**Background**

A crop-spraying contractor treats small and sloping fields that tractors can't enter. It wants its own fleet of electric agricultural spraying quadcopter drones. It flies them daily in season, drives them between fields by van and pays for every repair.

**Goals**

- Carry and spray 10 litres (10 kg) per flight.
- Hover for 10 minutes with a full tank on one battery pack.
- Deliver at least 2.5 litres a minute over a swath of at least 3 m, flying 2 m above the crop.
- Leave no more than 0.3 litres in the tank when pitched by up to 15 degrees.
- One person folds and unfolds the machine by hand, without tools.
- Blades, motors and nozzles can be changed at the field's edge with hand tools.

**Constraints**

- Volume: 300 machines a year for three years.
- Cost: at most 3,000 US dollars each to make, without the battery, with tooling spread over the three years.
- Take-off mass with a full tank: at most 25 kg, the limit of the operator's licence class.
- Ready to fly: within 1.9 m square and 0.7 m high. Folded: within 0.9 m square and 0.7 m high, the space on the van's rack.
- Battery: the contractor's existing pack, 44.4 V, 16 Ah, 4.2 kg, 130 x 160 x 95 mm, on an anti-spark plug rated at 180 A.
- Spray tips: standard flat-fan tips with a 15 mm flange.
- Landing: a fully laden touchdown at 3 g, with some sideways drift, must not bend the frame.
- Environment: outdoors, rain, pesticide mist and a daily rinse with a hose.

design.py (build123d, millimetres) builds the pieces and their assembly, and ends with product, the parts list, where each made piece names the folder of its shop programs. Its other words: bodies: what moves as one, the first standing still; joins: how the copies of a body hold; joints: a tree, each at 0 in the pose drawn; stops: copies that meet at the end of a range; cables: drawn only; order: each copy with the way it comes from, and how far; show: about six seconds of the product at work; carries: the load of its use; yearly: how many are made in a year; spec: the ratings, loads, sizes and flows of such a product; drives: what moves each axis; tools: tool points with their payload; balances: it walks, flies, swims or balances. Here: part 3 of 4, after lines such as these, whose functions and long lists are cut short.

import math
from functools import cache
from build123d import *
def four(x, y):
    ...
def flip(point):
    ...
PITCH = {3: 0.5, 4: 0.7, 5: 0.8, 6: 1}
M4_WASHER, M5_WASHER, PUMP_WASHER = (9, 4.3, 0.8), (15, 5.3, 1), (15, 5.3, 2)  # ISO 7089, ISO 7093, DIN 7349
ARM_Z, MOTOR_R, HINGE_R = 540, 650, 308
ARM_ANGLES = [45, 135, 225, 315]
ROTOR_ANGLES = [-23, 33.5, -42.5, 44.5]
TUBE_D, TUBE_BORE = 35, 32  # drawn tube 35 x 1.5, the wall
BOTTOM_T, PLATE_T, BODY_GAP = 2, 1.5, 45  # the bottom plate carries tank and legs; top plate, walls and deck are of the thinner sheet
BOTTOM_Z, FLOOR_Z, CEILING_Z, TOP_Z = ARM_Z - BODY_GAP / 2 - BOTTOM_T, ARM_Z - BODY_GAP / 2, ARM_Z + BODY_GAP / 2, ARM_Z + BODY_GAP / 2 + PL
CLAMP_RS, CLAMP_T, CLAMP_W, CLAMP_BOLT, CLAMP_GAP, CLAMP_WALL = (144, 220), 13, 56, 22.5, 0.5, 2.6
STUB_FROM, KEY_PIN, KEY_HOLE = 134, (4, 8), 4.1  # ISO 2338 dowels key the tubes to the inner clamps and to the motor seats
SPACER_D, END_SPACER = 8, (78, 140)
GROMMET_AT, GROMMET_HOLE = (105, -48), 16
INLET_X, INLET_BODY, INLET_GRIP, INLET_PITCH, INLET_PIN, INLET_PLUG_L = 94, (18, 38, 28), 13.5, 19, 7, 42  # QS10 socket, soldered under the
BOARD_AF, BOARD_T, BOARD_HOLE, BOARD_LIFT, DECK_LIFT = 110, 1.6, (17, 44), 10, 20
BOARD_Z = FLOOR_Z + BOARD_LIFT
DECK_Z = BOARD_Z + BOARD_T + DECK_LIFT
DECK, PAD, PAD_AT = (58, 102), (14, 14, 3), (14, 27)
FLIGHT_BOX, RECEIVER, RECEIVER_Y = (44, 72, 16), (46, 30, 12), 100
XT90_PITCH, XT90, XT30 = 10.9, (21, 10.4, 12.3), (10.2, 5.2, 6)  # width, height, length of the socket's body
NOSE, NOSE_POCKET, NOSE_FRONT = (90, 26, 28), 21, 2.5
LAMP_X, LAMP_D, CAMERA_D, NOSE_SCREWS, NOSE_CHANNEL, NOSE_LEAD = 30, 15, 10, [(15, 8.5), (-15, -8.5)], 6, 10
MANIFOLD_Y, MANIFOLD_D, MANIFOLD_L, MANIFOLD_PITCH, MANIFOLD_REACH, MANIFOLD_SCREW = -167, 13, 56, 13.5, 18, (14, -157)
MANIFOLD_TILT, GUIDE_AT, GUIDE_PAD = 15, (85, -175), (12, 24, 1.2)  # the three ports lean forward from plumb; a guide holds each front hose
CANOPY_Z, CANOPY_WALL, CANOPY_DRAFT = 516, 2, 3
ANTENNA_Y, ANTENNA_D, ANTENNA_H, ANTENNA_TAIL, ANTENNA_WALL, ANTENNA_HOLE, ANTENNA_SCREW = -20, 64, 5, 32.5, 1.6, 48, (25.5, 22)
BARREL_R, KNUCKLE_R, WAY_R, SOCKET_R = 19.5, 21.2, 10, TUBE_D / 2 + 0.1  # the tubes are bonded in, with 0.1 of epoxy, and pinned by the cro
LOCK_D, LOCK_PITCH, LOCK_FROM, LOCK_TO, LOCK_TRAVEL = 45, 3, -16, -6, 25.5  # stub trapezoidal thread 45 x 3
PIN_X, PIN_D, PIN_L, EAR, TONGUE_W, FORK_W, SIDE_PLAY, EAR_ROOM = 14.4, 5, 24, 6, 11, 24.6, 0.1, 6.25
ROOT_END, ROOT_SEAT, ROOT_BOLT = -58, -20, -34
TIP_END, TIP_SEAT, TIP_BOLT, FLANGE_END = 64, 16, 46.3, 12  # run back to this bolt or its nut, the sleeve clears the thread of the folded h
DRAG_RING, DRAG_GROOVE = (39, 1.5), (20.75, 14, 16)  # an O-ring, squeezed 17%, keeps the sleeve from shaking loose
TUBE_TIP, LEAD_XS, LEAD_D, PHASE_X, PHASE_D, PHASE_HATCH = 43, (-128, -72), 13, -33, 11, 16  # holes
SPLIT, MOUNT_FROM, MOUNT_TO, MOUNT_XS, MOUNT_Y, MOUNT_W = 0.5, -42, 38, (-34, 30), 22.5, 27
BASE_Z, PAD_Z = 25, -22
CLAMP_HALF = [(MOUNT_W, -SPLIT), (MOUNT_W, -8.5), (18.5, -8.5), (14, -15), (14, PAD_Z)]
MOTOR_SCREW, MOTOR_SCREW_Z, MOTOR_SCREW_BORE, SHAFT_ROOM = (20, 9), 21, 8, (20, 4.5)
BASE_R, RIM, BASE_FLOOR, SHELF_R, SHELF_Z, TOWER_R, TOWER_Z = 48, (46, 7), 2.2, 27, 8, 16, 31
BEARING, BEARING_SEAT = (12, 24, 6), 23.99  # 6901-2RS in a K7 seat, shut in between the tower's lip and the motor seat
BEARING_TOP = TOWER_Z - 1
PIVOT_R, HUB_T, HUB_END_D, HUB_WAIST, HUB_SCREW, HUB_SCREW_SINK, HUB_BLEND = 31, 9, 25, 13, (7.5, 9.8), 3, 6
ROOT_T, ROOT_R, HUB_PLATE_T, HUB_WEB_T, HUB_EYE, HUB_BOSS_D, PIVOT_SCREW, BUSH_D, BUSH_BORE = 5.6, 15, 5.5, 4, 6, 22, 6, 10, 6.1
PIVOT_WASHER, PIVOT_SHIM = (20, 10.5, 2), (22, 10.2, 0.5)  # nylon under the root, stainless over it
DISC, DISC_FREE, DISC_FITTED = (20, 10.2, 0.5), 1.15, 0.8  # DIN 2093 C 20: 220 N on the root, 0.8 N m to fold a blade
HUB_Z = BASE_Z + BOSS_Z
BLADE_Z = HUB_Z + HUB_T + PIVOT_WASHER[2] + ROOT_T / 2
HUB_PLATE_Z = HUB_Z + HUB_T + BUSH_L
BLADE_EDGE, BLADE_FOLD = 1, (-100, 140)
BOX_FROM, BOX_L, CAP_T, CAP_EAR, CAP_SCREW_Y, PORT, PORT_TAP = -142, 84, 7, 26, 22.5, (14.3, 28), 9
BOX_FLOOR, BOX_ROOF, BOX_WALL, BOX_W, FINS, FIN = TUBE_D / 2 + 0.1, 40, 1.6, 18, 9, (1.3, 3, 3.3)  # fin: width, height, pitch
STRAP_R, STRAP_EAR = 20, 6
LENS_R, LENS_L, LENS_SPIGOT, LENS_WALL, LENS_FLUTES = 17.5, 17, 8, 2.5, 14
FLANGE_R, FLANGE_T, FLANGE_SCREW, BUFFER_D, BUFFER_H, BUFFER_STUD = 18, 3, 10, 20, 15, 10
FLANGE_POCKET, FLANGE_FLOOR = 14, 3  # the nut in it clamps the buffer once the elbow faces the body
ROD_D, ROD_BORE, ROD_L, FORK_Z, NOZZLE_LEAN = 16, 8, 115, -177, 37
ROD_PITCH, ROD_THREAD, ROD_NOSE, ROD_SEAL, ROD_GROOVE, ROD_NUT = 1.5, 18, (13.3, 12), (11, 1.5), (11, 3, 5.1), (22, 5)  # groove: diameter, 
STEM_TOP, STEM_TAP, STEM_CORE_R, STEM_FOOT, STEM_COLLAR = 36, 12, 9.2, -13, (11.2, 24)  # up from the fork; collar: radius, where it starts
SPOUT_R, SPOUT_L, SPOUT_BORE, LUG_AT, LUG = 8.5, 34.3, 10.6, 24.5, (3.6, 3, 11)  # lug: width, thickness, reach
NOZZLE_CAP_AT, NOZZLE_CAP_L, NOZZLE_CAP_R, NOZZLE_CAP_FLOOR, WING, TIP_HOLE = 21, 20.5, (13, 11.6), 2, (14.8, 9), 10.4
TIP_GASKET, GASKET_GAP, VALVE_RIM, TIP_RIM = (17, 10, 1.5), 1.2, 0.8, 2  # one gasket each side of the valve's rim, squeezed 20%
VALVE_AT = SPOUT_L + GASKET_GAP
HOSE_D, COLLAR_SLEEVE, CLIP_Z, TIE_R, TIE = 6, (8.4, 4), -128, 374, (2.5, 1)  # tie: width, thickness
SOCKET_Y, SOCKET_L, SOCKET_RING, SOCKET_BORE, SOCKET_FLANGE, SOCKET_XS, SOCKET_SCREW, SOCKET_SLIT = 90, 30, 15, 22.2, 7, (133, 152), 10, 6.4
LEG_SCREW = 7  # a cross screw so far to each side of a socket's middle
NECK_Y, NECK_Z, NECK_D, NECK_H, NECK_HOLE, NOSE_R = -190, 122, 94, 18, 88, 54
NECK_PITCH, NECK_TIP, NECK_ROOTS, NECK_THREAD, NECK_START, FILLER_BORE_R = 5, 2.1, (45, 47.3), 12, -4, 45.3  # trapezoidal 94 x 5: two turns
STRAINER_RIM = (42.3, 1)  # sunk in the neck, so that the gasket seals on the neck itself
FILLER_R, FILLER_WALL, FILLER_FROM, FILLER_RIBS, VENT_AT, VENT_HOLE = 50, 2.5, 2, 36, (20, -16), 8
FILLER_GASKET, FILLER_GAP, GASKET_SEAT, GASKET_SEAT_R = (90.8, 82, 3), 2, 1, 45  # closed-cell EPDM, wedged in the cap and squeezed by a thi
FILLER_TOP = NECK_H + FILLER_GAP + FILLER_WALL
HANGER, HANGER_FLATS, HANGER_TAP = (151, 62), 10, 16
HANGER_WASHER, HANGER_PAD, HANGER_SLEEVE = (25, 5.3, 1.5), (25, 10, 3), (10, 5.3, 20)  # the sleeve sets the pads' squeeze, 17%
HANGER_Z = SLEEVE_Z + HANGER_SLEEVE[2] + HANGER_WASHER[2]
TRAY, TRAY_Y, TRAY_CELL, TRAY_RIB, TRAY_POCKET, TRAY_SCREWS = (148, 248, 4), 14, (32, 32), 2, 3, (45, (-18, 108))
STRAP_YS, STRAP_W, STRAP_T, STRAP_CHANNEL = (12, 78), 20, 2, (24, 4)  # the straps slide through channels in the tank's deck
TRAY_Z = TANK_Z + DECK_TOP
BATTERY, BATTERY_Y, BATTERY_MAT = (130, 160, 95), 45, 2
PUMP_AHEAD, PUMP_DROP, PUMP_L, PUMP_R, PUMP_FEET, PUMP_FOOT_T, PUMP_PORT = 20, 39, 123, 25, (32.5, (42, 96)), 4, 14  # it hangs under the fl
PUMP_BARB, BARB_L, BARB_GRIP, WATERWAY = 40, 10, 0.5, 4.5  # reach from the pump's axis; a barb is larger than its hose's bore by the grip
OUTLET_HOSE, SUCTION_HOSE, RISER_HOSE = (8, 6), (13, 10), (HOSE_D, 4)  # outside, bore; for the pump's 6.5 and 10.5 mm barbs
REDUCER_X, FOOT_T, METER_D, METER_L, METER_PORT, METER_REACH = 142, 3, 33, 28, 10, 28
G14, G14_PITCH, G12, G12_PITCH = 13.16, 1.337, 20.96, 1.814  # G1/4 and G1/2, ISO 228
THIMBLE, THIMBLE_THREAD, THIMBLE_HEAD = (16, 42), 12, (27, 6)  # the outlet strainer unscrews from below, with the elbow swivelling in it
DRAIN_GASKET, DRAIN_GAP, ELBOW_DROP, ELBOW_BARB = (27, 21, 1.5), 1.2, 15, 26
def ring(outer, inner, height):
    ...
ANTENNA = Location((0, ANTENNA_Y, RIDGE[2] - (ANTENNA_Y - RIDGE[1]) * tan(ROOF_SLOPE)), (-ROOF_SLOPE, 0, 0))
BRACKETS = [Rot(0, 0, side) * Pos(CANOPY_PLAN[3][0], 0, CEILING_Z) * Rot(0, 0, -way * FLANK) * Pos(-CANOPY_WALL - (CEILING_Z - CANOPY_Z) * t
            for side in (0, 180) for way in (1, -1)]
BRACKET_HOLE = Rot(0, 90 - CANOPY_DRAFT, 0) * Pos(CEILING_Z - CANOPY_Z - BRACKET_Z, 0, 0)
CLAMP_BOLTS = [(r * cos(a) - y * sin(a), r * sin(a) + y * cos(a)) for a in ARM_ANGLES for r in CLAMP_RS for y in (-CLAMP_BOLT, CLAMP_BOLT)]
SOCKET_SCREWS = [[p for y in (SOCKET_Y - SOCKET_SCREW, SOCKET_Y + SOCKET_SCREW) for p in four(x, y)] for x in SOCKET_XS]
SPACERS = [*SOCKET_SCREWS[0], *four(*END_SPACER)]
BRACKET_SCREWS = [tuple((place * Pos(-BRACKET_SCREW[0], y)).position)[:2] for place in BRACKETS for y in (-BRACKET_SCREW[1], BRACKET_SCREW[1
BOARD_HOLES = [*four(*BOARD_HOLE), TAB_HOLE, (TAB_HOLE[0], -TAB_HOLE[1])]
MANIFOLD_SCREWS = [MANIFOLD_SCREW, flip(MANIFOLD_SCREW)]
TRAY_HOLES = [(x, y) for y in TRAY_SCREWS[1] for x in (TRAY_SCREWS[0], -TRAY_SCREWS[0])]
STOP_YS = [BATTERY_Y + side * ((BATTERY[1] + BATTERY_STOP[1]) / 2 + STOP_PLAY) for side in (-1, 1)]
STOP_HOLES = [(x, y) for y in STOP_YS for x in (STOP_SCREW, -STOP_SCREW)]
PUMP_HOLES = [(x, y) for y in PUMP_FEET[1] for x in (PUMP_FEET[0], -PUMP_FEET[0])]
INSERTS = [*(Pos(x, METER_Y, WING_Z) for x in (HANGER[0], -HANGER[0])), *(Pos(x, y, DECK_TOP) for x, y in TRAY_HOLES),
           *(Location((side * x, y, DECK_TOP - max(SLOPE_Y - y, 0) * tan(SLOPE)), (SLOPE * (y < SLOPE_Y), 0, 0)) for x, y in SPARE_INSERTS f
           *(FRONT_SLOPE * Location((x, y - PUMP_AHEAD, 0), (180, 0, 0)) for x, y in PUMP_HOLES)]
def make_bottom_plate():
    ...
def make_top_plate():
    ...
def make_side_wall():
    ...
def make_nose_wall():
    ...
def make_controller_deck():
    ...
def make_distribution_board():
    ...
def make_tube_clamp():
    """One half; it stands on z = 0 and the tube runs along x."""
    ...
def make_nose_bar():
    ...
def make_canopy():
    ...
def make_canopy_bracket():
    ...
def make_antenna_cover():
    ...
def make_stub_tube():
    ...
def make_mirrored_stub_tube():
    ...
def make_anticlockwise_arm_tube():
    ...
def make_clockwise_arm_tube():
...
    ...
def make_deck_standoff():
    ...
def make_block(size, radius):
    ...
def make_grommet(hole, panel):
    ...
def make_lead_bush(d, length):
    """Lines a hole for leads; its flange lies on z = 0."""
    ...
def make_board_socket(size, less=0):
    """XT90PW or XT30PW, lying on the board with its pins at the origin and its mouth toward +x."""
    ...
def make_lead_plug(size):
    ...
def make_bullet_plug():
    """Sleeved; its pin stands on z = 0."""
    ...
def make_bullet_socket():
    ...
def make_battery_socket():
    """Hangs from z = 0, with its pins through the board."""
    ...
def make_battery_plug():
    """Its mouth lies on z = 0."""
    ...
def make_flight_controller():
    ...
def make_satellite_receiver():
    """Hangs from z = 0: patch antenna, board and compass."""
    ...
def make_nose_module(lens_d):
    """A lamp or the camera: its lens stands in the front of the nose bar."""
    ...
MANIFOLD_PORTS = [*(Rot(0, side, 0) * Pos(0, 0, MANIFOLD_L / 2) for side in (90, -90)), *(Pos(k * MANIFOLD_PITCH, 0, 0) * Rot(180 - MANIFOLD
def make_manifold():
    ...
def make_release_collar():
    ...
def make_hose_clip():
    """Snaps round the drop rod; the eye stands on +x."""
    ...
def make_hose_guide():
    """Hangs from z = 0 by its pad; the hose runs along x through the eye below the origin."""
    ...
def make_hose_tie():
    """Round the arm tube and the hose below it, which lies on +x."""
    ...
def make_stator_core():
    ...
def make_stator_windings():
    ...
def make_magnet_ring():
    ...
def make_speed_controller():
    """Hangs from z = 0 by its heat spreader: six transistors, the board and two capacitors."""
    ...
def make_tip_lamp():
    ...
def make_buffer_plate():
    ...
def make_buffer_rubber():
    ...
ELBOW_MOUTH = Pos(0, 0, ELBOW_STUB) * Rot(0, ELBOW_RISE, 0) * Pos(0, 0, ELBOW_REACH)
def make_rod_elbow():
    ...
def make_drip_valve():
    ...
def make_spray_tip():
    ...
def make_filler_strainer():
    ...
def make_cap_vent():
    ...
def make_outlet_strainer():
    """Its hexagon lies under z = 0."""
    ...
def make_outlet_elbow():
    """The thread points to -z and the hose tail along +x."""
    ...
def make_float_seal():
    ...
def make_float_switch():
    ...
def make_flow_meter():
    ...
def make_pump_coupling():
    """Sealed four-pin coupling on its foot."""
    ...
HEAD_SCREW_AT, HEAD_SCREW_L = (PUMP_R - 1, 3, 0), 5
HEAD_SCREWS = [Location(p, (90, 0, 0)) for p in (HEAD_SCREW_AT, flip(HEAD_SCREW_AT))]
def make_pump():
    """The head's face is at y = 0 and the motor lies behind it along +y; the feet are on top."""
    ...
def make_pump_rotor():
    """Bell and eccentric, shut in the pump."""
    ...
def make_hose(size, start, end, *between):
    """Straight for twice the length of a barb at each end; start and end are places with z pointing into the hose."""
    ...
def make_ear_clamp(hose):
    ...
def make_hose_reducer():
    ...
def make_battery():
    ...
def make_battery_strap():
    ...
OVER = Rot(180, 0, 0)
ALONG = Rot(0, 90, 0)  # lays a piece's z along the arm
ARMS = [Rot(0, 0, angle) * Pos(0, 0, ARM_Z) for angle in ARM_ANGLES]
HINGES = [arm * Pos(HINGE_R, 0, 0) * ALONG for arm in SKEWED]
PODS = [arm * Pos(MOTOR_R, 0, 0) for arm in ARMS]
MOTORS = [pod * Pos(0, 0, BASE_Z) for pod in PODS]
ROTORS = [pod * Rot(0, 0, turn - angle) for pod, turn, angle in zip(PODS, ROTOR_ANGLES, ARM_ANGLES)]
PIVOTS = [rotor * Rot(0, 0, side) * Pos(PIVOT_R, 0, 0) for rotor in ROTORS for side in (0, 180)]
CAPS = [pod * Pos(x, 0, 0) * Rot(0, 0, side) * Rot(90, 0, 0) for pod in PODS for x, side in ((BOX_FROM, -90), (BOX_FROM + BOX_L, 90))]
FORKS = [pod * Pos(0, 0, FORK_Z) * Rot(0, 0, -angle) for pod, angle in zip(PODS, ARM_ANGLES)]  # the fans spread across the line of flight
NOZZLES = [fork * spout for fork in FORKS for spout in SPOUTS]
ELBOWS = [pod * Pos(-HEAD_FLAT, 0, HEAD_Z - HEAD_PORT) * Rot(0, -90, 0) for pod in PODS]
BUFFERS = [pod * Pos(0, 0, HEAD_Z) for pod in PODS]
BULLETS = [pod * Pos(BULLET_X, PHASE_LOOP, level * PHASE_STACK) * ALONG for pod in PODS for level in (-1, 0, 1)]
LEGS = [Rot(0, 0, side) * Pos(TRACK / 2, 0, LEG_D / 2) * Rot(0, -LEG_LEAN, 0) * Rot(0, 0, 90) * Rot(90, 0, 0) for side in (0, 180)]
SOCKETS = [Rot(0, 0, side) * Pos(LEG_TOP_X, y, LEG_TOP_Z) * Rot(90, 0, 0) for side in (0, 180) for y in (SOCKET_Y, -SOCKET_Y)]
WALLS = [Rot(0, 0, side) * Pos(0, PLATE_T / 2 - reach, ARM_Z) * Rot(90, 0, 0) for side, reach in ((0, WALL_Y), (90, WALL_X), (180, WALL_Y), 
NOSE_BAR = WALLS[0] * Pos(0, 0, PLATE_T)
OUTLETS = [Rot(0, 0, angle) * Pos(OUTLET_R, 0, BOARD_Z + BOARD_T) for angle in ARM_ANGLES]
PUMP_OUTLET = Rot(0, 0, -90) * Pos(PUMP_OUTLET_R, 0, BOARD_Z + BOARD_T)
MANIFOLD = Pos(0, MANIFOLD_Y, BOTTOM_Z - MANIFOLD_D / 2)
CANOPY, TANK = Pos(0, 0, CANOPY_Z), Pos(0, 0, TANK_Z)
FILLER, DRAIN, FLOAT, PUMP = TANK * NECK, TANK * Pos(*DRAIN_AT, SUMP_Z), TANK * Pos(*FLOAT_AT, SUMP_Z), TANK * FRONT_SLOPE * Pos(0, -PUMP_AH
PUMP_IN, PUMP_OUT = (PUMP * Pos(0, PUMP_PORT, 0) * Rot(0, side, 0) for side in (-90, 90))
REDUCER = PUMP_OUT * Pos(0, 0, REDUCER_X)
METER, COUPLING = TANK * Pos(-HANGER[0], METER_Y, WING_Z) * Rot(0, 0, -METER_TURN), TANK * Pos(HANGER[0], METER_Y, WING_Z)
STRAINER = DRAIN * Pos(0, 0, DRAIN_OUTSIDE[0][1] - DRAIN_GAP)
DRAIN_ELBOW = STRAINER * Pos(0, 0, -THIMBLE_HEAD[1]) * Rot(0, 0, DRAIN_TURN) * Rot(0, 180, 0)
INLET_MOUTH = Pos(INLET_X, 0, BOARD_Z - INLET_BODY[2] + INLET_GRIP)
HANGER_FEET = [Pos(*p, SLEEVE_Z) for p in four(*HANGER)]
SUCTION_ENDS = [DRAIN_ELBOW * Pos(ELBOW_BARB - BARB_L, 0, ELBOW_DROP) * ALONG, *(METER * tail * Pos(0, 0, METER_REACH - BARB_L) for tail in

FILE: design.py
TANK_RUN = (*SUCTION_ENDS[:2], (-105, -69, 218), (-129, -142, 252), (-153, -176, 309), (-178, -160, 353))
METER_RUN = (*SUCTION_ENDS[2:], (-196, -150, 356), (-175, -170, 317), (-154, -168, 271), (-105, -161, 239))
RISER_RUN = (REDUCER * Pos(0, 0, 2), MANIFOLD * MANIFOLD_PORTS[4] * Pos(0, 0, -12), (186, -202, 311), (149, -220, 357), (109, -200, 385), (44, -174, 446))
SIDEWAYS = Rot(-90, 0, 0)  # a cross bolt's head on +y

if __name__ == "__main__":
    side_wall, clamp, bracket, socket, leg = make_side_wall(), make_tube_clamp(), make_canopy_bracket(), make_leg_socket(), make_leg_frame()
    ccw_tube, cw_tube = make_anticlockwise_arm_tube(), make_clockwise_arm_tube()
    stub, mirrored_stub, inner, outer, sleeve = make_stub_tube(), make_mirrored_stub_tube(), make_inner_hinge_half(), make_outer_hinge_half(), make_lock_sleeve()
    pin, key_pin, bullet_plug, bullet_socket = make_dowel(PIN_D, PIN_L), make_dowel(*KEY_PIN), make_bullet_plug(), make_bullet_socket()
    seat, motor_clamp, base, bell, shaft = make_motor_seat(), make_motor_clamp(), make_motor_base(), make_motor_bell(), make_motor_shaft()
    core, windings, magnets, outer_spacer, inner_spacer = make_stator_core(), make_stator_windings(), make_magnet_ring(), make_outer_bearing_spacer(), make_inner_bearing_spacer()
    outer_ring, inner_ring = ring(BEARING[1], 16.4, BEARING[2]), ring(15.8, BEARING[0], BEARING[2])
    shim, washer4, washer5, pump_washer, sunk_washer, drag_ring = make_shim_ring(), ring(*M4_WASHER), ring(*M5_WASHER), ring(*PUMP_WASHER), make_countersunk_washer(), make_o_ring(*DRAG_RING)
    pivot_washer, pivot_shim, disc_spring = ring(*PIVOT_WASHER), ring(*PIVOT_SHIM), make_disc_spring()
    hub, hub_plate, bush, ccw, cw = make_propeller_hub(), make_hub_plate(), make_pivot_bush(), make_anticlockwise_blade(), make_clockwise_blade()
    housing, cap, strap, controller, lens, tip_lamp = make_controller_housing(), make_controller_cap(), make_controller_strap(), make_speed_controller(), make_lamp_lens(), make_tip_lamp()
    flange, rod, elbow, collar, nozzle, nozzle_cap = make_rod_flange(), make_drop_rod(), make_rod_elbow(), make_release_collar(), make_nozzle_body(), make_nozzle_cap()
    rod_nut, rod_seal, guide, suction_clamp, battery_stop = make_nut(ROD_D, *ROD_NUT), make_o_ring(*ROD_SEAL), make_hose_guide(), make_ear_clamp(SUCTION_HOSE), make_battery_stop()
    valve, gasket, tip, buffer_plate, buffer_rubber = make_drip_valve(), ring(*TIP_GASKET), make_spray_tip(), make_buffer_plate(), make_buffer_rubber()
    spacer, insert, grommet, lamp, battery_strap = ring(SPACER_D, 4, BODY_GAP), make_tank_insert(), make_grommet(GROMMET_HOLE, BOTTOM_T), make_nose_module(LAMP_D), make_battery_strap()
    hanger, hanger_spacer, head_screw = make_tank_hanger(), make_hanger_spacer(), make_cap_screw(3, HEAD_SCREW_L)
    hanger_washer, hanger_pad, hanger_sleeve = ring(*HANGER_WASHER), ring(*HANGER_PAD), ring(*HANGER_SLEEVE)
    low_standoff, high_standoff, pad, arm_socket, arm_plug = make_board_standoff(), make_deck_standoff(), make_block(PAD, 2), make_board_socket(XT90), make_lead_plug(XT90)
    clip, tie, lead_bush, phase_bush = make_hose_clip(), make_hose_tie(), make_lead_bush(LEAD_D, 5), make_lead_bush(PHASE_D, 10)
    m3x6, m3x8, m3x10, m3x12, m3x20 = (make_button_screw(3, length) for length in (6, 8, 10, 12, 20))
    m4x10, m4x35, m5x12 = make_button_screw(4, 10), make_button_screw(4, 35), make_button_screw(5, 12)
    cap3x12, cap3x45, cap4x10, cap4x16, cap4x55, cap5x35, cap5x60 = (make_cap_screw(*size) for size in ((3, 12), (3, 45), (4, 10), (4, 16), (4, 55), (5, 35), (5, 60)))
    sunk4x12, sunk5x12, sunk6x25 = (make_countersunk_screw(*size) for size in ((4, 12), (5, 12), (PIVOT_SCREW, 25)))
    nut3, nut4, nut5 = make_lock_nut(3), make_nut(4, 7, 3.2), make_lock_nut(5)

    assembly = Compound(children=[
        Pos(0, 0, BOTTOM_Z) * make_bottom_plate(),  # Bottom plate-1
        Pos(0, 0, CEILING_Z) * make_top_plate(),  # Top plate-1
        WALLS[0] * make_nose_wall(),  # Nose wall-1
        *[place * side_wall for place in WALLS[1:]],  # Side wall
        *[arm * Pos(r, 0, 0) * side * Pos(0, 0, -BODY_GAP / 2) * clamp for side in (Pos(), OVER) for arm in ARMS for r in CLAMP_RS],  # Tube clamp
        *[arm * Pos(CLAMP_RS[0], 0, 0) * side * Pos(0, 0, -BODY_GAP / 2) * key_pin for side in (Pos(), OVER) for arm in ARMS],  # Clamp dowel
        *[Pos(*p, BOTTOM_Z) * OVER * washer4 for p in CLAMP_BOLTS],  # Clamp washer
        *[Pos(*p, TOP_Z) * cap4x55 for p in CLAMP_BOLTS],  # Clamp bolt
        *[Pos(*p, BOTTOM_Z - M4_WASHER[2]) * OVER * nut4 for p in CLAMP_BOLTS],  # Clamp nut
        *[Pos(*p, FLOOR_Z) * spacer for p in SPACERS],  # Body spacer
        *[Pos(*p, TOP_Z) * m4x10 for p in SPACERS],  # Top plate screw
        *[Pos(*p, BOTTOM_Z) * OVER * m4x10 for p in four(*END_SPACER)],  # Bottom plate screw
        *[place * leg for place in LEGS],  # Leg frame
        *[place * socket for place in SOCKETS],  # Leg socket
        *[place * Pos(0, 0.6 - SOCKET_RING, z) * Rot(90, 0, 0) * m4x35 for place in SOCKETS for z in (LEG_SCREW, -LEG_SCREW)],  # Leg screw
        *[Pos(*p, BOTTOM_Z - SOCKET_FLANGE) * OVER * cap4x16 for p in SOCKET_SCREWS[0]],  # Inner socket screw
        *[Pos(*p, FLOOR_Z) * m4x10 for p in SOCKET_SCREWS[1]],  # Outer socket screw
        *[Pos(*p, FLOOR_Z) * low_standoff for p in BOARD_HOLES],  # Board standoff
        *[Pos(*p, BOTTOM_Z) * OVER * m3x6 for p in BOARD_HOLES],  # Standoff screw
        Pos(0, 0, BOARD_Z) * make_distribution_board(),  # Distribution board-1
        *[Pos(*p, BOARD_Z + BOARD_T) * m3x6 for p in BOARD_HOLES[4:]],  # Board screw
        *[place * arm_socket for place in OUTLETS],  # Arm socket
        *[place * arm_plug for place in OUTLETS],  # Arm plug
        PUMP_OUTLET * make_board_socket(XT30),  # Pump socket-1
        PUMP_OUTLET * make_lead_plug(XT30),  # Pump plug-1
        *[Pos(*p, BOARD_Z + BOARD_T) * high_standoff for p in four(*BOARD_HOLE)],  # Deck standoff
        Pos(0, 0, DECK_Z) * make_controller_deck(),  # Controller deck-1
        *[Pos(*p, DECK_Z + PLATE_T) * m3x6 for p in four(*BOARD_HOLE)],  # Deck screw
        *[Pos(*p, DECK_Z + PLATE_T) * pad for p in four(*PAD_AT)],  # Damping pad
        Pos(0, 0, DECK_Z + PLATE_T + PAD[2]) * make_flight_controller(),  # Flight controller-1
        Pos(0, RECEIVER_Y, TOP_Z) * make_block(RECEIVER, 3),  # Radio receiver-1
        *[Pos(*p, BOTTOM_Z) * grommet for p in (GROMMET_AT, flip(GROMMET_AT))],  # Grommet
        Pos(INLET_X, 0, BOARD_Z) * make_battery_socket(),  # Battery socket-1
        INLET_MOUTH * make_battery_plug(),  # Battery plug-1
        NOSE_BAR * make_nose_bar(),  # Nose bar-1
        NOSE_BAR * OVER * make_grommet(NOSE_LEAD, PLATE_T),  # Nose grommet-1
        *[NOSE_BAR * Pos(x, 0, NOSE[2] - NOSE_FRONT) * lamp for x in (LAMP_X, -LAMP_X)],  # Nose lamp
        NOSE_BAR * Pos(0, 0, NOSE[2] - NOSE_FRONT) * make_nose_module(CAMERA_D),  # Camera-1
        *[WALLS[0] * Pos(*p) * OVER * m3x6 for p in NOSE_SCREWS],  # Nose screw
        MANIFOLD * make_manifold(),  # Manifold-1
        *[MANIFOLD * place * collar for place in MANIFOLD_PORTS[:2]],  # Manifold collar
        *[Pos(*p, BOTTOM_Z - MANIFOLD_D) * OVER * m3x20 for p in MANIFOLD_SCREWS],  # Manifold screw
        *[Pos(*p, FLOOR_Z) * nut3 for p in MANIFOLD_SCREWS],  # Manifold nut
        *[Pos(*p, BOTTOM_Z) * guide for p in (GUIDE_AT, flip(GUIDE_AT))],  # Hose guide
        CANOPY * make_canopy(),  # Canopy-1
        *[place * bracket for place in BRACKETS],  # Canopy bracket
        *[Pos(*p, TOP_Z) * m3x6 for p in BRACKET_SCREWS],  # Bracket screw
        *[place * BRACKET_HOLE * Pos(0, 0, CANOPY_WALL) * m3x6 for place in BRACKETS],  # Canopy screw
        CANOPY * ANTENNA * make_antenna_cover(),  # Antenna cover-1
        CANOPY * ANTENNA * Pos(0, 0, ANTENNA_H - ANTENNA_WALL) * make_satellite_receiver(),  # Satellite receiver-1
        *[CANOPY * ANTENNA * Pos(*p, ANTENNA_H - 2) * m3x10 for p in (ANTENNA_SCREW, flip(ANTENNA_SCREW))],  # Antenna screw
        *[CANOPY * ANTENNA * Pos(*p, -CANOPY_WALL) * OVER * nut3 for p in (ANTENNA_SCREW, flip(ANTENNA_SCREW))],  # Antenna nut

        *[arm * Pos(STUB_FROM, 0, 0) * ALONG * stub for arm in ARMS[::2]],  # Stub tube
        *[arm * Pos(STUB_FROM, 0, 0) * ALONG * mirrored_stub for arm in ARMS[1::2]],  # Mirrored stub tube
        *[place * inner for place in HINGES],  # Inner hinge half
        *[place * outer for place in HINGES],  # Outer hinge half
        *[place * Pos(PIN_X, -PIN_L / 2, 0) * SIDEWAYS * pin for place in HINGES],  # Hinge pin
        *[place * sleeve for place in HINGES],  # Lock sleeve
        *[place * Pos(0, 0, sum(DRAG_GROOVE[1:]) / 2) * drag_ring for place in HINGES],  # Sleeve O-ring
        *[arm * Pos(HINGE_R + TIP_SEAT, 0, 0) * ALONG * ccw_tube for arm in ARMS[::2]],  # Anticlockwise arm tube
        *[arm * Pos(HINGE_R + TIP_SEAT, 0, 0) * ALONG * cw_tube for arm in ARMS[1::2]],  # Clockwise arm tube
        *[place * Pos(0, BARREL_R, z) * SIDEWAYS * cap3x45 for place in HINGES for z in (ROOT_BOLT, TIP_BOLT)],  # Cross bolt
        *[place * Pos(0, -BARREL_R, z) * SIDEWAYS * OVER * nut3 for place in HINGES for z in (ROOT_BOLT, TIP_BOLT)],  # Cross bolt nut
        *[pod * seat for pod in PODS],  # Motor seat
        *[pod * Pos(MOUNT_XS[1], 0, TUBE_BORE / 2) * key_pin for pod in PODS],  # Seat dowel
        *[pod * motor_clamp for pod in PODS],  # Motor clamp
        *[pod * Pos(*p, CLAMP_HALF[1][1]) * OVER * cap4x16 for pod in PODS for p in MOUNT_SCREWS],  # Motor clamp screw
        *[pod * Pos(*p, MOTOR_SCREW_Z) * OVER * cap4x10 for pod in PODS for p in four(*MOTOR_SCREW)],  # Motor screw
        *[place * base for place in MOTORS],  # Motor base
        *[place * Pos(0, 0, SHELF_Z) * core for place in MOTORS],  # Motor stator
        *[place * Pos(0, 0, SHELF_Z) * windings for place in MOTORS],  # Motor windings
        *[place * Pos(0, 0, z) * outer_ring for place in MOTORS for z in (0, BEARING_TOP - BEARING[2])],  # Bearing outer ring
        *[place * Pos(0, 0, z) * inner_ring for place in MOTORS for z in (0, BEARING_TOP - BEARING[2])],  # Bearing inner ring
        *[place * Pos(0, 0, BEARING[2]) * outer_spacer for place in MOTORS],  # Outer bearing spacer
        *[place * Pos(0, 0, BEARING[2]) * inner_spacer for place in MOTORS],  # Inner bearing spacer
        *[place * Pos(0, 0, BEARING_TOP) * shim for place in MOTORS],  # Shim ring
        *[rotor * Pos(0, 0, BASE_Z) * bell for rotor in ROTORS],  # Motor bell
        *[rotor * Pos(0, 0, BASE_Z + SHELF_Z) * magnets for rotor in ROTORS],  # Motor magnet ring
        *[place * shaft for place in MOTORS],  # Motor shaft
        *[place * Pos(0, 0, -M5_WASHER[2]) * washer5 for place in MOTORS],  # Shaft washer
        *[place * Pos(0, 0, -M5_WASHER[2]) * OVER * m5x12 for place in MOTORS],  # Shaft screw
        *[rotor * Pos(0, 0, HUB_Z) * hub for rotor in ROTORS],  # Propeller hub
        *[rotor * Pos(*p, HUB_Z + HUB_T - HUB_SCREW_SINK) * cap3x12 for rotor in ROTORS for p in four(*HUB_SCREW)],  # Hub screw
        *[place * Pos(0, 0, HUB_Z + HUB_T) * bush for place in PIVOTS],  # Pivot bush
        *[place * Pos(0, 0, HUB_Z + HUB_T) * pivot_washer for place in PIVOTS],  # Friction washer
        *[place * Pos(0, 0, BLADE_Z + ROOT_T / 2) * pivot_shim for place in PIVOTS],  # Pivot shim
        *[place * Pos(0, 0, HUB_PLATE_Z - DISC_FITTED) * disc_spring for place in PIVOTS],  # Disc spring
        *[PIVOTS[k] * Pos(0, 0, BLADE_Z) * ccw for k in (0, 1, 4, 5)],  # Anticlockwise propeller blade
        *[PIVOTS[k] * Pos(0, 0, BLADE_Z) * cw for k in (2, 3, 6, 7)],  # Clockwise propeller blade
        *[rotor * Pos(0, 0, HUB_PLATE_Z) * hub_plate for rotor in ROTORS],  # Hub plate
        *[place * Pos(0, 0, HUB_PLATE_Z + HUB_PLATE_T) * sunk6x25 for place in PIVOTS],  # Pivot screw
        *[pod * Pos(BOX_FROM, 0, 0) * housing for pod in PODS],  # Controller housing
        *[pod * Pos(BOX_FROM + BOX_L / 2, 0, BOX_ROOF - BOX_WALL) * controller for pod in PODS],  # Speed controller
        *[pod * Pos(x, 0, BOX_FLOOR + BOX_WALL) * lead_bush for pod in PODS for x in LEAD_XS],  # Lead bush
        *[place * Pos(PHASE_X, 0, BASE_FLOOR) * phase_bush for place in MOTORS],  # Phase bush
        *[place * bullet_plug for place in BULLETS],  # Phase plug
        *[place * bullet_socket for place in BULLETS],  # Phase socket
        *[place * cap for place in CAPS],  # Controller cap
        *[place * Pos(*p, CAP_T - 2) * m3x12 for place in CAPS for p in (PORT, flip(PORT))],  # Controller cap screw
        *[place * strap for place in CAPS],  # Controller strap
        *[place * Pos(x, -SPLIT - STRAP_EAR, CAP_T / 2) * Rot(90, 0, 0) * cap3x12 for place in CAPS for x in (CAP_SCREW_Y, -CAP_SCREW_Y)],  # Strap screw
        *[pod * Pos(TUBE_TIP, 0, 0) * ALONG * lens for pod in PODS],  # Lamp lens
        *[pod * Pos(TUBE_TIP - LENS_SPIGOT, 0, 0) * ALONG * tip_lamp for pod in PODS],  # Navigation lamp
        *[pod * Pos(0, 0, PAD_Z) * flange for pod in PODS],  # Rod flange
        *[pod * Pos(*p, PAD_Z - FLANGE_T) * OVER * m3x8 for pod in PODS for p in four(FLANGE_SCREW, FLANGE_SCREW)],  # Flange screw
        *[place * end * buffer_plate for place in BUFFERS for end in (Pos(), Pos(0, 0, BUFFER_H) * OVER)],  # Buffer plate
        *[place * buffer_rubber for place in BUFFERS],  # Buffer rubber
        *[place * Pos(0, 0, BUFFER_H + FLANGE_FLOOR) * nut5 for place in BUFFERS],  # Buffer nut
        *[place * elbow for place in ELBOWS],  # Rod elbow
        *[place * ELBOW_MOUTH * collar for place in ELBOWS],  # Elbow collar
        *[place * rod for place in BUFFERS],  # Drop rod
        *[place * Pos(0, 0, sum(ROD_GROOVE[1:]) / 2 - ROD_L) * rod_seal for place in BUFFERS],  # Rod O-ring
        *[place * Pos(0, 0, STEM_TOP) * rod_nut for place in FORKS],  # Rod nut
        *[pod * Pos(0, 0, CLIP_Z) * clip for pod in PODS],  # Hose clip
        *[arm * Pos(TIE_R, 0, 0) * ALONG * tie for arm in ARMS],  # Hose tie
        *[place * nozzle for place in FORKS],  # Nozzle body
        *[place * Pos(0, 0, VALVE_AT) * valve for place in NOZZLES],  # Anti-drip valve
        *[place * Pos(0, 0, z + (GASKET_GAP - TIP_GASKET[2]) / 2) * gasket for place in NOZZLES for z in (SPOUT_L, VALVE_AT + VALVE_RIM)],  # Tip gasket
        *[place * Pos(0, 0, VALVE_AT + VALVE_RIM + GASKET_GAP) * tip for place in NOZZLES],  # Spray tip
        *[place * Pos(0, 0, NOZZLE_CAP_AT) * nozzle_cap for place in NOZZLES],  # Nozzle cap

        TANK * make_tank(),  # Tank-1
        *[TANK * place * insert for place in INSERTS],  # Tank insert
        *[Pos(*p, HANGER_Z) * hanger for p in four(*HANGER)],  # Tank hanger
        *[Pos(*p, FLOOR_Z) * hanger_spacer for p in four(*HANGER)],  # Hanger spacer
        *[Pos(*p, TOP_Z) * cap5x60 for p in four(*HANGER)],  # Hanger screw
        *[place * hanger_sleeve for place in HANGER_FEET],  # Hanger sleeve
        *[place * Pos(0, 0, z) * hanger_pad for place in HANGER_FEET for z in (0, HANGER_SLEEVE[2] - HANGER_PAD[2])],  # Hanger pad
        *[place * Pos(0, 0, z) * hanger_washer for place in HANGER_FEET for z in (-HANGER_WASHER[2], HANGER_SLEEVE[2])],  # Hanger washer
        *[place * Pos(0, 0, -HANGER_WASHER[2]) * OVER * cap5x35 for place in HANGER_FEET],  # Tank screw
        FILLER * make_filler_neck(),  # Filler neck-1
        FILLER * Pos(0, 0, NECK_H - STRAINER_RIM[1]) * make_filler_strainer(),  # Filler strainer-1
        FILLER * Pos(0, 0, NECK_H + FILLER_GAP - FILLER_GASKET[2]) * make_filler_gasket(),  # Filler gasket-1
        FILLER * make_filler_cap(),  # Filler cap-1
        FILLER * Pos(*VENT_AT, FILLER_TOP) * Rot(0, 0, -40) * make_cap_vent(),  # Cap vent-1
        DRAIN * make_tank_outlet(),  # Tank outlet-1
        STRAINER * make_outlet_strainer(),  # Outlet strainer-1
        STRAINER * Pos(0, 0, (DRAIN_GAP - DRAIN_GASKET[2]) / 2) * ring(*DRAIN_GASKET),  # Outlet gasket-1
        DRAIN_ELBOW * make_outlet_elbow(),  # Outlet elbow-1
        FLOAT * make_float_seal(),  # Float seal-1
        FLOAT * make_float_switch(),  # Float switch-1
        METER * make_flow_meter(),  # Flow meter-1
        COUPLING * make_pump_coupling(),  # Pump coupling-1
        *[place * Pos(0, 0, FOOT_T) * m5x12 for place in (METER, COUPLING)],  # Foot screw
        PUMP * make_pump(),  # Pump-1
        PUMP * make_pump_rotor(),  # Pump rotor-1
        *[PUMP * place * head_screw for place in HEAD_SCREWS],  # Pump head screw
        *[PUMP * Pos(*p, PUMP_DROP - PUMP_FOOT_T) * OVER * pump_washer for p in PUMP_HOLES],  # Pump washer
        *[PUMP * Pos(*p, PUMP_DROP - PUMP_FOOT_T - PUMP_WASHER[2]) * OVER * m5x12 for p in PUMP_HOLES],  # Pump screw
        make_hose(SUCTION_HOSE, *TANK_RUN),  # Tank hose-1
        make_hose(SUCTION_HOSE, *METER_RUN),  # Meter hose-1
        *[place * Pos(0, 0, 2) * Rot(0, 0, turn) * suction_clamp for place, turn in zip(SUCTION_ENDS, (0, 90, 90, 180))],  # Suction clamp
        PUMP_OUT * Pos(0, 0, PUMP_BARB - BARB_L) * ring(*OUTLET_HOSE, REDUCER_X - 5 - PUMP_BARB + BARB_L),  # Pump hose-1
        PUMP_OUT * Pos(0, 0, PUMP_BARB - BARB_L + 2) * make_ear_clamp(OUTLET_HOSE),  # Ear clamp-1
        make_hose(RISER_HOSE, *RISER_RUN),  # Riser hose-1
        REDUCER * make_hose_reducer(),  # Hose reducer-1
        REDUCER * Pos(0, 0, 16) * collar,  # Reducer collar-1
        Pos(0, 0, TRAY_Z) * make_battery_tray(),  # Battery tray-1

        *[Pos(*p, TRAY_Z + TRAY[2]) * sunk_washer for p in TRAY_HOLES],  # Tray washer
        *[Pos(*p, TRAY_Z + TRAY[2]) * sunk5x12 for p in TRAY_HOLES],  # Tray screw
        *[Pos(0, y, TRAY_Z + TRAY[2]) * battery_stop for y in STOP_YS],  # Battery stop
        *[Pos(*p, TRAY_Z) * OVER * sunk4x12 for p in STOP_HOLES],  # Stop screw
        Pos(0, BATTERY_Y, TRAY_Z + TRAY[2]) * make_block((*BATTERY[:2], BATTERY_MAT), 5),  # Battery mat-1
        Pos(0, BATTERY_Y, TRAY_Z + TRAY[2] + BATTERY_MAT) * make_battery(),  # Battery-1
        *[Pos(0, y, TRAY_Z) * battery_strap for y in STRAP_YS],  # Battery strap
    ])


# ---------------------------------------------------------------- product


def at(place, x=0, y=0, z=0):
    return [round(v, 3) for v in (place * Pos(x, y, z)).position]


def way(place, x=0, y=0, z=0):
    return [round(v, 5) for v in ((place * Pos(x, y, z)).position - place.position).normalized()]


def copies(name, count, first=0):
    return [f"{name}-{first + n + 1}" for n in range(count)]


def share(name, k, each=1):
    """The k-th set of copies, where they come so many to a set."""
    return copies(name, each, k * each)


def made(folder, material, finish, **more):
    return {"folder": folder, "material": material, "finish": finish, **more}


def unit(name, material, finish, grams, *threads, **more):
    return {"bought": name, "material": material, "finish": finish, "grams": grams, **({"threads": list(threads)} if threads else {}), **more}


def standard(name, finish="stainless steel"):
    return {"bought": name, "finish": finish}


def locked(name):
    """A nylon patch on the thread harms no plastic, and the screw can be set again."""
    return standard(f"{name} self-locking, with nylon patch")


def thread(male, d, z0, z1, pitch=None):
    return {"male": male, "d": d, "pitch": pitch or PITCH[d], "from": [0, 0, z0], "to": [0, 0, z1]}


ALU, PROFILE, NYLON, ACETAL, STAINLESS = "aluminium 6061-T6", "aluminium 6063-T6", "PA6-GF30", "acetal (POM)", "stainless steel 303"
BLACK, ANODISED, BLUE, HOSE = "black plastic", "#17181b anodised", "#0f6fd6 plastic", "clear"
MOTOR = "frameless brushless outrunner motor 8120, 100 KV, 36 slots, 42 magnets, 50 V 80 A, sensorless"
BUFFER = "rubber buffer mount 20 x 15 M5, two studs 10 mm with thread lock, chloroprene"
ELBOW = "push-in elbow 45 degrees M6, 6 mm tube, swivelling, 10 bar"
MANIFOLD_UNIT, REDUCER_UNIT = "push-in five-way manifold, 6 mm tube, 10 bar", "push-in reducer, 8 to 6 mm tube, 10 bar"
PUMP_UNIT = "brushless motor with diaphragm pump head and controller, 48 V 60 W, 5 l/min, 3.5 bar, IP67"

PIECES = {
    "Bottom plate": made("bottom_plate", ALU, ANODISED), "Top plate": made("top_plate", ALU, ANODISED),
    "Side wall": made("side_wall", ALU, ANODISED), "Nose wall": made("nose_wall", ALU, ANODISED),
    "Controller deck": made("controller_deck", ALU, ANODISED), "Battery tray": made("battery_tray", ALU, ANODISED),
    "Tube clamp": made("tube_clamp", NYLON, BLACK), "Distribution board": made("distribution_board", "FR4", "green"),
    "Nose bar": made("nose_bar", ALU, ANODISED), "Canopy": made("canopy", "ASA", "#f7d40a plastic"),
    "Canopy bracket": made("canopy_bracket", "aluminium 5052-H32", ANODISED), "Antenna cover": made("antenna_cover", "PA12", BLACK),
    "Leg frame": made("leg_frame", ALU, "#e6e4d8 paint"), "Leg socket": made("leg_socket", ALU, ANODISED),
    "Stub tube": made("stub_tube", ALU, ANODISED), "Mirrored stub tube": made("mirrored_stub_tube", ALU, ANODISED),
    "Anticlockwise arm tube": made("anticlockwise_arm_tube", ALU, ANODISED), "Clockwise arm tube": made("clockwise_arm_tube", ALU, ANODISED),
    "Inner hinge half": made("inner_hinge_half", ALU, ANODISED), "Outer hinge half": made("outer_hinge_half", ALU, ANODISED), "Lock sleeve": made("lock_sleeve", ALU, ANODISED),
    "Motor seat": made("motor_seat", PROFILE, ANODISED), "Motor clamp": made("motor_clamp", PROFILE, ANODISED),
    "Motor base": made("motor_base", ALU, ANODISED), "Motor bell": made("motor_bell", ALU, "#20242b anodised"),
    "Motor shaft": made("motor_shaft", STAINLESS, "stainless steel"), "Pivot bush": made("pivot_bush", STAINLESS, "stainless steel"),
    "Outer bearing spacer": made("outer_bearing_spacer", ALU, "aluminium"), "Inner bearing spacer": made("inner_bearing_spacer", ALU, "aluminium"),
    "Shim ring": made("shim_ring", ALU, "aluminium"), "Propeller hub": made("propeller_hub", ALU, ANODISED), "Hub plate": made("hub_plate", ALU, ANODISED),
    "Anticlockwise propeller blade": made("anticlockwise_blade", NYLON, "#2e333b plastic"),
    "Clockwise propeller blade": made("clockwise_blade", NYLON, "#2e333b plastic"),
    "Controller housing": made("controller_housing", PROFILE, ANODISED), "Controller cap": made("controller_cap", ALU, ANODISED),
    "Controller strap": made("controller_strap", ALU, ANODISED), "Lamp lens": made("lamp_lens", "PC", "clear"),
    "Rod flange": made("rod_flange", ALU, ANODISED),
    "Drop rod": made("drop_rod", ACETAL, BLACK, threads=[thread(True, ROD_D, ROD_NOSE[1] - ROD_L, ROD_NOSE[1] + ROD_THREAD - ROD_L, ROD_PITCH)]),
    "Nozzle body": made("nozzle_body", ACETAL, BLACK, threads=[thread(False, ROD_D, STEM_TOP, STEM_TOP - STEM_TAP, ROD_PITCH)]), "Nozzle cap": made("nozzle_cap", "PP", BLUE),
    "Tank": made("tank", "HDPE", "#eeeaec plastic"), "Filler neck": made("filler_neck", "HDPE", "#eeeaec plastic"), "Filler cap": made("filler_cap", "PP", BLUE),
    "Filler gasket": made("filler_gasket", "foam", "black foam"), "Tank outlet": made("tank_outlet", "HDPE", "#eeeaec plastic"),
    "Tank hanger": made("tank_hanger", ALU, ANODISED), "Battery stop": made("battery_stop", ACETAL, BLACK),

    "Motor stator": unit(MOTOR, "electrical steel", "steel", 190), "Motor windings": unit(MOTOR, "copper", "copper", 110),
    "Motor magnet ring": unit(MOTOR, "steel and neodymium", "#26262a paint", 150),
    "Bearing outer ring": {"bought": "BEARING 6901"}, "Bearing inner ring": {"bought": "BEARING 6901"},
    "Shaft washer": unit("large washer ISO7093 M5, 15 x 1, stainless", "stainless steel", "stainless steel", 1.2),
    "Pump washer": unit("heavy washer DIN 7349 M5, 15 x 2, stainless", "stainless steel", "stainless steel", 2.4),
    "Tray washer": unit("turned countersunk washer M5, 14 x 3, stainless", "stainless steel", "stainless steel", 2.3),
    "Friction washer": unit("nylon washer 20 x 10.5 x 2", "PA6", BLACK, 0.5), "Pivot shim": unit("shim ring 22 x 10.2 x 0.5, stainless", "stainless steel", "stainless steel", 1.2),
    "Disc spring": unit("disc spring DIN 2093 C, 20 x 10.2 x 0.5, 254 N, stainless", "stainless spring steel 301", "stainless steel", 0.9, flexible=True),
    "Sleeve O-ring": standard("ORING 39x1.5", "black rubber"), "Rod O-ring": standard("ORING 11x1.5 FKM", "black rubber"),
    "Clamp dowel": standard("ISO2338 4x8"), "Seat dowel": standard("ISO2338 4x8"),
    "Rod nut": unit("lock nut M16 x 1.5, 22 across flats, 5 high, black", "POM", BLACK, 1.5, thread(False, ROD_D, 0, ROD_NUT[1], ROD_PITCH)),
    "Hanger washer": unit("mudguard washer M5, 25 x 1.5, stainless", "stainless steel", "stainless steel", 5.5),
    "Hanger pad": unit("rubber washer 25 x 10 x 3, EPDM", "rubber EPDM", "black rubber", 1.4),
    "Hanger sleeve": unit("round spacer M5 x 20, bore 5.3, outside 10, aluminium", "aluminium", "aluminium", 3),
    "Hanger spacer": unit("round spacer M5 x 45, bore 5.3, outside 12, aluminium", "aluminium", ANODISED, 11),
    "Hinge pin": unit("hardened dowel pin ISO 8734 5 x 24, stainless C1", "stainless steel 420", "stainless steel", 3.6),
    "Speed controller": unit("potted field-oriented speed controller module, 12S 60 V 80 A, 120 A peak", "FR4", "green", 70),
    "Navigation lamp": unit("LED navigation lamp module 5 V 0.5 W", "aluminium", "white plastic", 4),
    "Flight controller": unit("agricultural flight controller 5 V 3 W, with gyroscopes, accelerometers and barometer", "ABS", "#3a3d42 plastic", 85),
    "Radio receiver": unit("radio receiver 2.4 GHz, 12 channels, with video link, 5 V 1.5 W", "ABS", BLACK, 17),
    "Satellite receiver": unit("GNSS receiver with patch antenna and compass, 5 V 0.4 W", "FR4", "#b8a98c plastic", 25),
    "Camera": unit("pilot's camera module 5 V 1 W", "ABS", BLACK, 9), "Nose lamp": unit("LED spot module with lens, 5 V 1 W", "aluminium", "chrome", 8),
    "Damping pad": unit("self-adhesive damping pad 14 x 14 x 3", "foam", "grey foam", 0.2),
    "Arm socket": unit("XT90PW board socket, 45 A lasting, 90 A for a minute", "PA6", "#f0b810 plastic", 9), "Arm plug": unit("XT90 plug, 45 A lasting, 90 A for a minute", "PA6", "#f0b810 plastic", 8),
    "Phase plug": unit("4 mm bullet plug in its sleeve, 80 A", "brass", BLACK, 1.3), "Phase socket": unit("4 mm bullet socket in its sleeve, 80 A", "brass", BLACK, 1.2),
    "Pump socket": unit("XT30PW board socket, 15 A", "PA6", "#f0b810 plastic", 1.5), "Pump plug": unit("XT30 plug, 15 A", "PA6", "#f0b810 plastic", 1.5),
    "Battery socket": unit("QS10 anti-spark socket, 180 A lasting, 400 A for seconds", "PA6", BLACK, 40),
    "Battery plug": unit("QS10 anti-spark plug, 180 A lasting, 400 A for seconds", "PA6", "#f0b810 plastic", 45),
    "Battery": unit("lithium polymer battery 12S, 44.4 V 16 Ah, with protection board and thermistor", "lithium polymer", "#2b2d31 plastic", 4200),
    "Battery strap": unit("hook-and-loop battery strap 20 x 2 x 600", "fabric", "black fabric", 12, flexible=True),
    "Grommet": unit("push-in rubber grommet with a tapered lip, for a 16 mm hole, 16 x 12, 2 mm panel", "rubber EPDM", "black rubber", 1.5),
    "Nose grommet": unit("rubber grommet for a 10 mm hole, 10 x 6, 1.5 mm panel", "rubber EPDM", "black rubber", 0.6),
    "Body spacer": unit("aluminium round spacer M4 x 45, threaded, outside 8", "aluminium", ANODISED, 4.6, thread(False, 4, 0, BODY_GAP)),
    "Board standoff": unit("hexagon standoff M3 x 10, female-female, 5.5 across flats, brass", "brass", "brass", 1.76, thread(False, 3, 0, BOARD_LIFT / 2), thread(False, 3, BOARD_LIFT, BOARD_LIFT / 2)),
    "Deck standoff": unit("male-female hexagon standoff M3 x 20 + 6, 5.5 across flats, brass", "brass", "brass", 4.45, thread(True, 3, -0.75, -6), thread(False, 3, DECK_LIFT, DECK_LIFT - 6)),
    "Buffer plate": unit(BUFFER, "stainless steel", "blackened steel", 4.8, thread(True, 5, 0, -BUFFER_STUD)), "Buffer rubber": unit(BUFFER, "rubber CR", "black rubber", 4.4),
    "Rod elbow": unit(ELBOW, "POM", BLACK, 8, thread(True, 6, 0, -5)), "Elbow collar": unit(ELBOW, "POM", "#4a5fd0 plastic", 0.3),
    "Manifold": unit(MANIFOLD_UNIT, "POM", BLACK, 22), "Manifold collar": unit(MANIFOLD_UNIT, "POM", "#4a5fd0 plastic", 0.3),
    "Hose reducer": unit(REDUCER_UNIT, "POM", BLACK, 6), "Reducer collar": unit(REDUCER_UNIT, "POM", "#4a5fd0 plastic", 0.3),
    "Hose clip": unit("snap-on tube clip 16 mm with an eye for a 6 mm hose", "PA6", BLACK, 0.6, flexible=True),
    "Hose guide": unit("self-adhesive guide with an eye for a 6 mm hose", "PA6", BLACK, 0.7),
    "Hose tie": unit("cable tie 2.5 x 160, weatherproof, natural", "PA6", "#d8d8d0 plastic", 0.4, flexible=True),
    "Pump hose": unit("clear polyurethane tube 8 mm, cut to length", "TPU", HOSE, 3.5, flexible=True),
    "Riser hose": unit("clear polyurethane tube 6 mm, cut to length", "TPU", HOSE, 8, flexible=True),
    **{name: unit("clear polyurethane hose 13 mm, bore 10, cut to length", "TPU", HOSE, grams, flexible=True) for name, grams in (("Tank hose", 20), ("Meter hose", 20))},
    "Ear clamp": unit("stepless ear clamp 8.7 x 5, stainless", "stainless steel", "stainless steel", 0.7, flexible=True),
    "Suction clamp": unit("stepless ear clamp 14 x 5, stainless", "stainless steel", "stainless steel", 1.1, flexible=True),
    "Lead bush": unit("rubber sleeve grommet for a 13 mm hole, 5 long", "rubber EPDM", "black rubber", 0.3),
    "Phase bush": unit("rubber sleeve grommet for an 11 mm hole, 10 long", "rubber EPDM", "black rubber", 0.4),
    "Battery mat": unit("self-adhesive anti-slip mat 130 x 160 x 2", "foam", "black rubber", 6),
    "Anti-drip valve": unit("nozzle strainer with anti-drip check valve, 0.7 bar", "PP", "grey plastic", 2),
    "Tip gasket": unit("flat gasket 17 x 10 x 1.5, FKM 55 Shore A", "rubber FKM", "black rubber", 0.3),
    "Spray tip": unit("flat-fan spray tip 65 degrees, 0.39 l/min at 3 bar", "POM", "#f2dc1c plastic", 0.7),
    "Tank insert": standard("INSERT M5x10", "#6b6250 brass"),
    "Filler strainer": unit("filler strainer basket for a 94 mm neck", "PP", "white plastic", 14),
    "Outlet strainer": unit("screw-in suction strainer G1/2 with a G1/4 port, 16 x 30, 50 mesh", "PP", "white plastic", 7, thread(True, G12, 0, THIMBLE_THREAD, G12_PITCH), thread(False, G14, -THIMBLE_HEAD[1], 4, G14_PITCH)),
    "Outlet gasket": unit("flat gasket 27 x 21 x 1.5, FKM 55 Shore A", "rubber FKM", "black rubber", 0.6),
    "Cap vent": unit("push-in rubber tank vent valve for an 8 mm hole", "silicone", "white plastic", 1.6),
    "Outlet elbow": unit("barbed elbow G1/4 with thread sealant, for a 10 mm bore, swivelling, 10 bar", "POM", BLACK, 9, thread(True, G14, 0, -7, G14_PITCH)),
    "Float switch": unit("push-in float switch, 5 V", "PP", "white plastic", 10), "Float seal": unit("rubber top-hat seal 20 x 16, FKM", "rubber FKM", "black rubber", 2),
    "Flow meter": unit("turbine flow meter 0.3 to 6 l/min, 5 V, with a screw lug", "POM", "white plastic", 32),  # one piece with its holder
    "Pump coupling": unit("sealed four-pin connector, plug and socket, 60 V 5 A, with a screw lug", "PA6", BLACK, 18),
    "Pump": unit(PUMP_UNIT, "PP and aluminium", "#22262b plastic", 298, *({**thread(False, 3, 0, 0), "from": at(place), "to": at(place, z=-HEAD_SCREW_L - 1)} for place in HEAD_SCREWS)),
    "Pump rotor": unit(PUMP_UNIT, "steel", "steel", 88), "Pump head screw": standard("ISO4762 M3x5"),  # these come with the pump

    **{name: locked("ISO7380 M3x6") for name in ("Standoff screw", "Board screw", "Bracket screw", "Canopy screw", "Deck screw", "Nose screw")},
    "Flange screw": locked("ISO7380 M3x8"), "Hanger screw": locked("ISO4762 M5x60"),
    **{name: locked("ISO7380 M4x10") for name in ("Top plate screw", "Bottom plate screw", "Outer socket screw")},
    **{name: locked("ISO7380 M5x12") for name in ("Shaft screw", "Pump screw", "Foot screw")},
    **{name: locked("ISO4762 M3x12") for name in ("Hub screw", "Strap screw")},
    **{name: locked("ISO4762 M4x16") for name in ("Inner socket screw", "Motor clamp screw")},
    "Controller cap screw": locked("ISO7380 M3x12"), "Leg screw": locked("ISO7380 M4x35"), "Motor screw": locked("ISO4762 M4x10"),
    "Pivot screw": locked("ISO10642 M6x25"), "Tray screw": locked("ISO10642 M5x12"), "Stop screw": locked("ISO10642 M4x12"), "Tank screw": locked("ISO4762 M5x35"),
    **{name: standard("ISO10511 M3") for name in ("Manifold nut", "Antenna nut", "Cross bolt nut")}, "Buffer nut": standard("ISO7040 M5"),
    "Antenna screw": standard("ISO7380 M3x10", "blackened steel"), "Manifold screw": standard("ISO7380 M3x20"),
    "Cross bolt": standard("ISO4762 M3x45"), "Clamp bolt": locked("ISO4762 M4x55"), "Clamp washer": standard("ISO7089 M4"), "Clamp nut": standard("ISO4032 M4"),
}

SIDES = ["rear right", "rear left", "front left", "front right"]  # as seen from the nose
TUBES = [f"{hand} arm tube-{n}" for n in (1, 2) for hand in ("Anticlockwise", "Clockwise")]
STUBS = [f"{name}-{n}" for n in (1, 2) for name in ("Stub tube", "Mirrored stub tube")]
BLADES = [f"{hand} propeller blade-{2 * pair + n}" for pair in (0, 1) for hand in ("Anticlockwise", "Clockwise") for n in (1, 2)]
ON_ARM = {"Outer hinge half": 1, "Motor seat": 1, "Seat dowel": 1, "Motor clamp": 1, "Motor clamp screw": 4, "Motor screw": 4, "Motor base": 1, "Motor stator": 1, "Motor windings": 1,
          "Bearing outer ring": 2, "Outer bearing spacer": 1, "Lead bush": 2, "Phase bush": 1, "Controller housing": 1, "Speed controller": 1, "Controller cap": 2, "Controller cap screw": 4, "Controller strap": 2,
          "Strap screw": 4, "Lamp lens": 1, "Navigation lamp": 1, "Rod flange": 1, "Flange screw": 4, "Buffer plate": 2, "Buffer rubber": 1, "Buffer nut": 1, "Rod elbow": 1,
          "Elbow collar": 1, "Drop rod": 1, "Rod O-ring": 1, "Rod nut": 1, "Hose clip": 1, "Hose tie": 1, "Nozzle body": 1, "Anti-drip valve": 2, "Tip gasket": 4, "Spray tip": 2, "Nozzle cap": 2,
          "Phase plug": 3, "Phase socket": 3}
ON_ROTOR = {"Motor bell": 1, "Motor magnet ring": 1, "Motor shaft": 1, "Bearing inner ring": 2, "Inner bearing spacer": 1, "Shim ring": 1, "Shaft washer": 1, "Shaft screw": 1,
            "Propeller hub": 1, "Hub screw": 4, "Pivot bush": 2, "Friction washer": 2, "Pivot shim": 2, "Disc spring": 2, "Hub plate": 1, "Pivot screw": 2}
UNLOCKED, UNCAPPED = 360 * LOCK_TRAVEL / LOCK_PITCH, 360 * (NECK_THREAD - FILLER_FROM + 1) / NECK_PITCH
# Before an arm folds, its rotor is turned until the blades stand across it; they are laid back along it, and the sleeve is run off.
ACROSS, STOWED = {}, {}
for k, side in enumerate(SIDES):
    hand, square = -1 if k % 2 else 1, -90 if k < 2 else 90
    ACROSS[f"{side} rotor"] = hand * (square - ROTOR_ANGLES[k] + ARM_ANGLES[k]) % 360
    STOWED |= {f"{side} blade 1": hand * square, f"{side} blade 2": -hand * square, f"{side} lock": UNLOCKED}

bodies, joints, stops, drives = {"frame": ["Bottom plate-1"], "pump rotor": ["Pump rotor-1"], "filler cap": ["Filler cap-1", "Filler gasket-1", "Cap vent-1"]}, [], [], []
# "press" is also a heat-set insert, a plug in its socket, a hose on a barb and a tube in a push-in fitting's collet
# "glue" is also self-adhesive pads and tape, and the sealant under the antenna cover and round the lead bushes
# "snap" is also a rubber part sprung into its hole and a nozzle cap's quarter turn over its detent
joins = [["Flight controller-1", pad, "glue"] for pad in copies("Damping pad", 4)] + [[pad, "Controller deck-1", "glue"] for pad in copies("Damping pad", 4)]
joins += [[part, "Nose bar-1", "glue"] for part in (*copies("Nose lamp", 2), "Camera-1")] + [[part, "Bottom plate-1", "snap"] for part in copies("Grommet", 2)]
joins += [[part, "Tank-1", "press"] for part in copies("Tank insert", len(INSERTS))] + [[part, "Battery-1", "tie"] for part in copies("Battery strap", 2)]
joins += [[part, "Bottom plate-1", "glue"] for part in copies("Hose guide", 2)] + [[f"Suction clamp-{n + 1}", f"{hose} hose-1", "crimp"] for n, hose in enumerate(("Tank", "Tank", "Meter", "Meter"))]
joins += [[plug, socket, "press"] for plug, socket in zip(copies("Phase plug", len(BULLETS)), copies("Phase socket", len(BULLETS)))]
joins += [["Nose grommet-1", "Nose wall-1", "snap"], ["Battery socket-1", "Distribution board-1", "solder"], ["Filler strainer-1", "Filler neck-1", "rests"]]
joins += [["Radio receiver-1", "Top plate-1", "glue"], ["Satellite receiver-1", "Antenna cover-1", "glue"], ["Battery plug-1", "Battery socket-1", "press"],
          ["Tank outlet-1", "Tank-1", "weld"], ["Filler neck-1", "Tank-1", "weld"], ["Cap vent-1", "Filler cap-1", "snap"],
          ["Pump socket-1", "Distribution board-1", "solder"], ["Pump plug-1", "Pump socket-1", "press"], ["Float seal-1", "Tank-1", "snap"], ["Float switch-1", "Float seal-1", "snap"],
          ["Antenna cover-1", "Canopy-1", "glue"], ["Filler gasket-1", "Filler cap-1", "press"], ["Ear clamp-1", "Pump hose-1", "crimp"], ["Reducer collar-1", "Riser hose-1", "press"], ["Battery mat-1", "Battery tray-1", "glue"]]
joins += [[f"{hose} hose-1", f"{end}-1", "press"] for hose, *ends in (("Tank", "Outlet elbow", "Flow meter"), ("Meter", "Flow meter", "Pump"), ("Pump", "Pump", "Hose reducer"), ("Riser", "Hose reducer", "Manifold"))
          for end in ends]
for k, side in enumerate(SIDES):
    n = k + 1
    bodies[f"{side} arm"] = [c for name, each in ON_ARM.items() for c in share(name, k, each)] + [TUBES[k], f"Cross bolt-{2 * n}", f"Cross bolt nut-{2 * n}"]
    bodies[f"{side} sleeve"] = [f"Lock sleeve-{n}", f"Sleeve O-ring-{n}"]
    bodies[f"{side} rotor"] = [c for name, each in ON_ROTOR.items() for c in share(name, k, each)]
    joints += [{"name": f"{side} fold", "type": "hinge", "on": "frame", "moves": f"{side} arm", "at": at(HINGES[k], PIN_X), "axis": way(HINGES[k], y=1), "range": [0, 90],
                "after": {f"{side} lock": UNLOCKED, f"{side} rotor": ACROSS[f"{side} rotor"]}, "holds_by": [f"Lock sleeve-{n}", f"Outer hinge half-{n}"]},
               {"name": f"{side} lock", "type": "screw", "on": f"{side} arm", "moves": f"{side} sleeve", "at": at(HINGES[k]), "axis": way(ARMS[k], 1), "pitch": LOCK_PITCH,
                "range": [0, UNLOCKED], "comes_out": True, "holds_by": [f"Sleeve O-ring-{n}", f"Outer hinge half-{n}"]},
               {"name": f"{side} rotor", "type": "hinge", "on": f"{side} arm", "moves": f"{side} rotor", "at": at(MOTORS[k]), "axis": [0, 0, -1 if k % 2 else 1]}]
    stops += [{"joint": f"{side} fold", "at": angle, "between": [f"Outer hinge half-{n}", f"Inner hinge half-{n}"]} for angle in (0, 90)]
    stops += [{"joint": f"{side} lock", "at": 0, "between": [f"Lock sleeve-{n}", f"Outer hinge half-{n}"]}, {"joint": f"{side} lock", "at": UNLOCKED, "between": [f"Lock sleeve-{n}", f"Cross bolt-{2 * n}"]}]
    drives.append({"joint": f"{side} rotor", "by": [f"Motor stator-{n}", f"Motor magnet ring-{n}"], "rated": 3.2, "peak": 6.5, "speed": 24000, "brake": False})
    for b in (2 * k, 2 * k + 1):
        name = f"{side} blade {b % 2 + 1}"
        bodies[name] = [BLADES[b]]
        joints.append({"name": name, "type": "hinge", "on": f"{side} rotor", "moves": name, "at": at(PIVOTS[b], z=BLADE_Z), "axis": [0, 0, -1 if k % 2 else 1],
                       "range": list(BLADE_FOLD), "holds_by": [f"Pivot shim-{b + 1}", BLADES[b]]})
        joins += [[f"Bearing outer ring-{b + 1}", f"Motor base-{n}", "press"], [f"Controller strap-{b + 1}", TUBES[k], "clamp"], [f"Lead bush-{b + 1}", f"Controller housing-{n}", "glue"],
                  [f"Nozzle cap-{b + 1}", f"Nozzle body-{n}", "snap"]]
    joins += [[f"{a}-{n}", f"{b}-{n}", how] for a, b, how in (
        ("Hinge pin", "Inner hinge half", "press"), ("Motor stator", "Motor base", "glue"), ("Motor magnet ring", "Motor bell", "glue"), ("Motor shaft", "Motor bell", "press"),
        ("Speed controller", "Controller housing", "glue"), ("Phase bush", "Motor base", "glue"), ("Navigation lamp", "Lamp lens", "glue"),
        ("Hose clip", "Drop rod", "clamp"), ("Seat dowel", "Motor seat", "press"), ("Arm plug", "Arm socket", "press"))]
    joins += [[f"{a}-{n}", TUBES[k], how] for a, how in (("Outer hinge half", "glue"), ("Motor clamp", "clamp"), ("Lamp lens", "glue"), ("Hose tie", "tie"))]
    joins += [[f"Inner hinge half-{n}", STUBS[k], "glue"], [f"Arm socket-{n}", "Distribution board-1", "solder"]]
    joins += [[f"Clamp dowel-{n + 4 * upper}", f"Tube clamp-{2 * k + 1 + 8 * upper}", "press"] for upper in (0, 1)]
joints.append({"name": "filler", "type": "screw", "on": "frame", "moves": "filler cap", "at": at(FILLER), "axis": way(FILLER, z=1), "pitch": NECK_PITCH, "range": [0, UNCAPPED],
               "comes_out": True, "holds_by": ["Filler gasket-1", "Filler neck-1"]})
stops.append({"joint": "filler", "at": 0, "between": ["Filler gasket-1", "Filler neck-1"]})
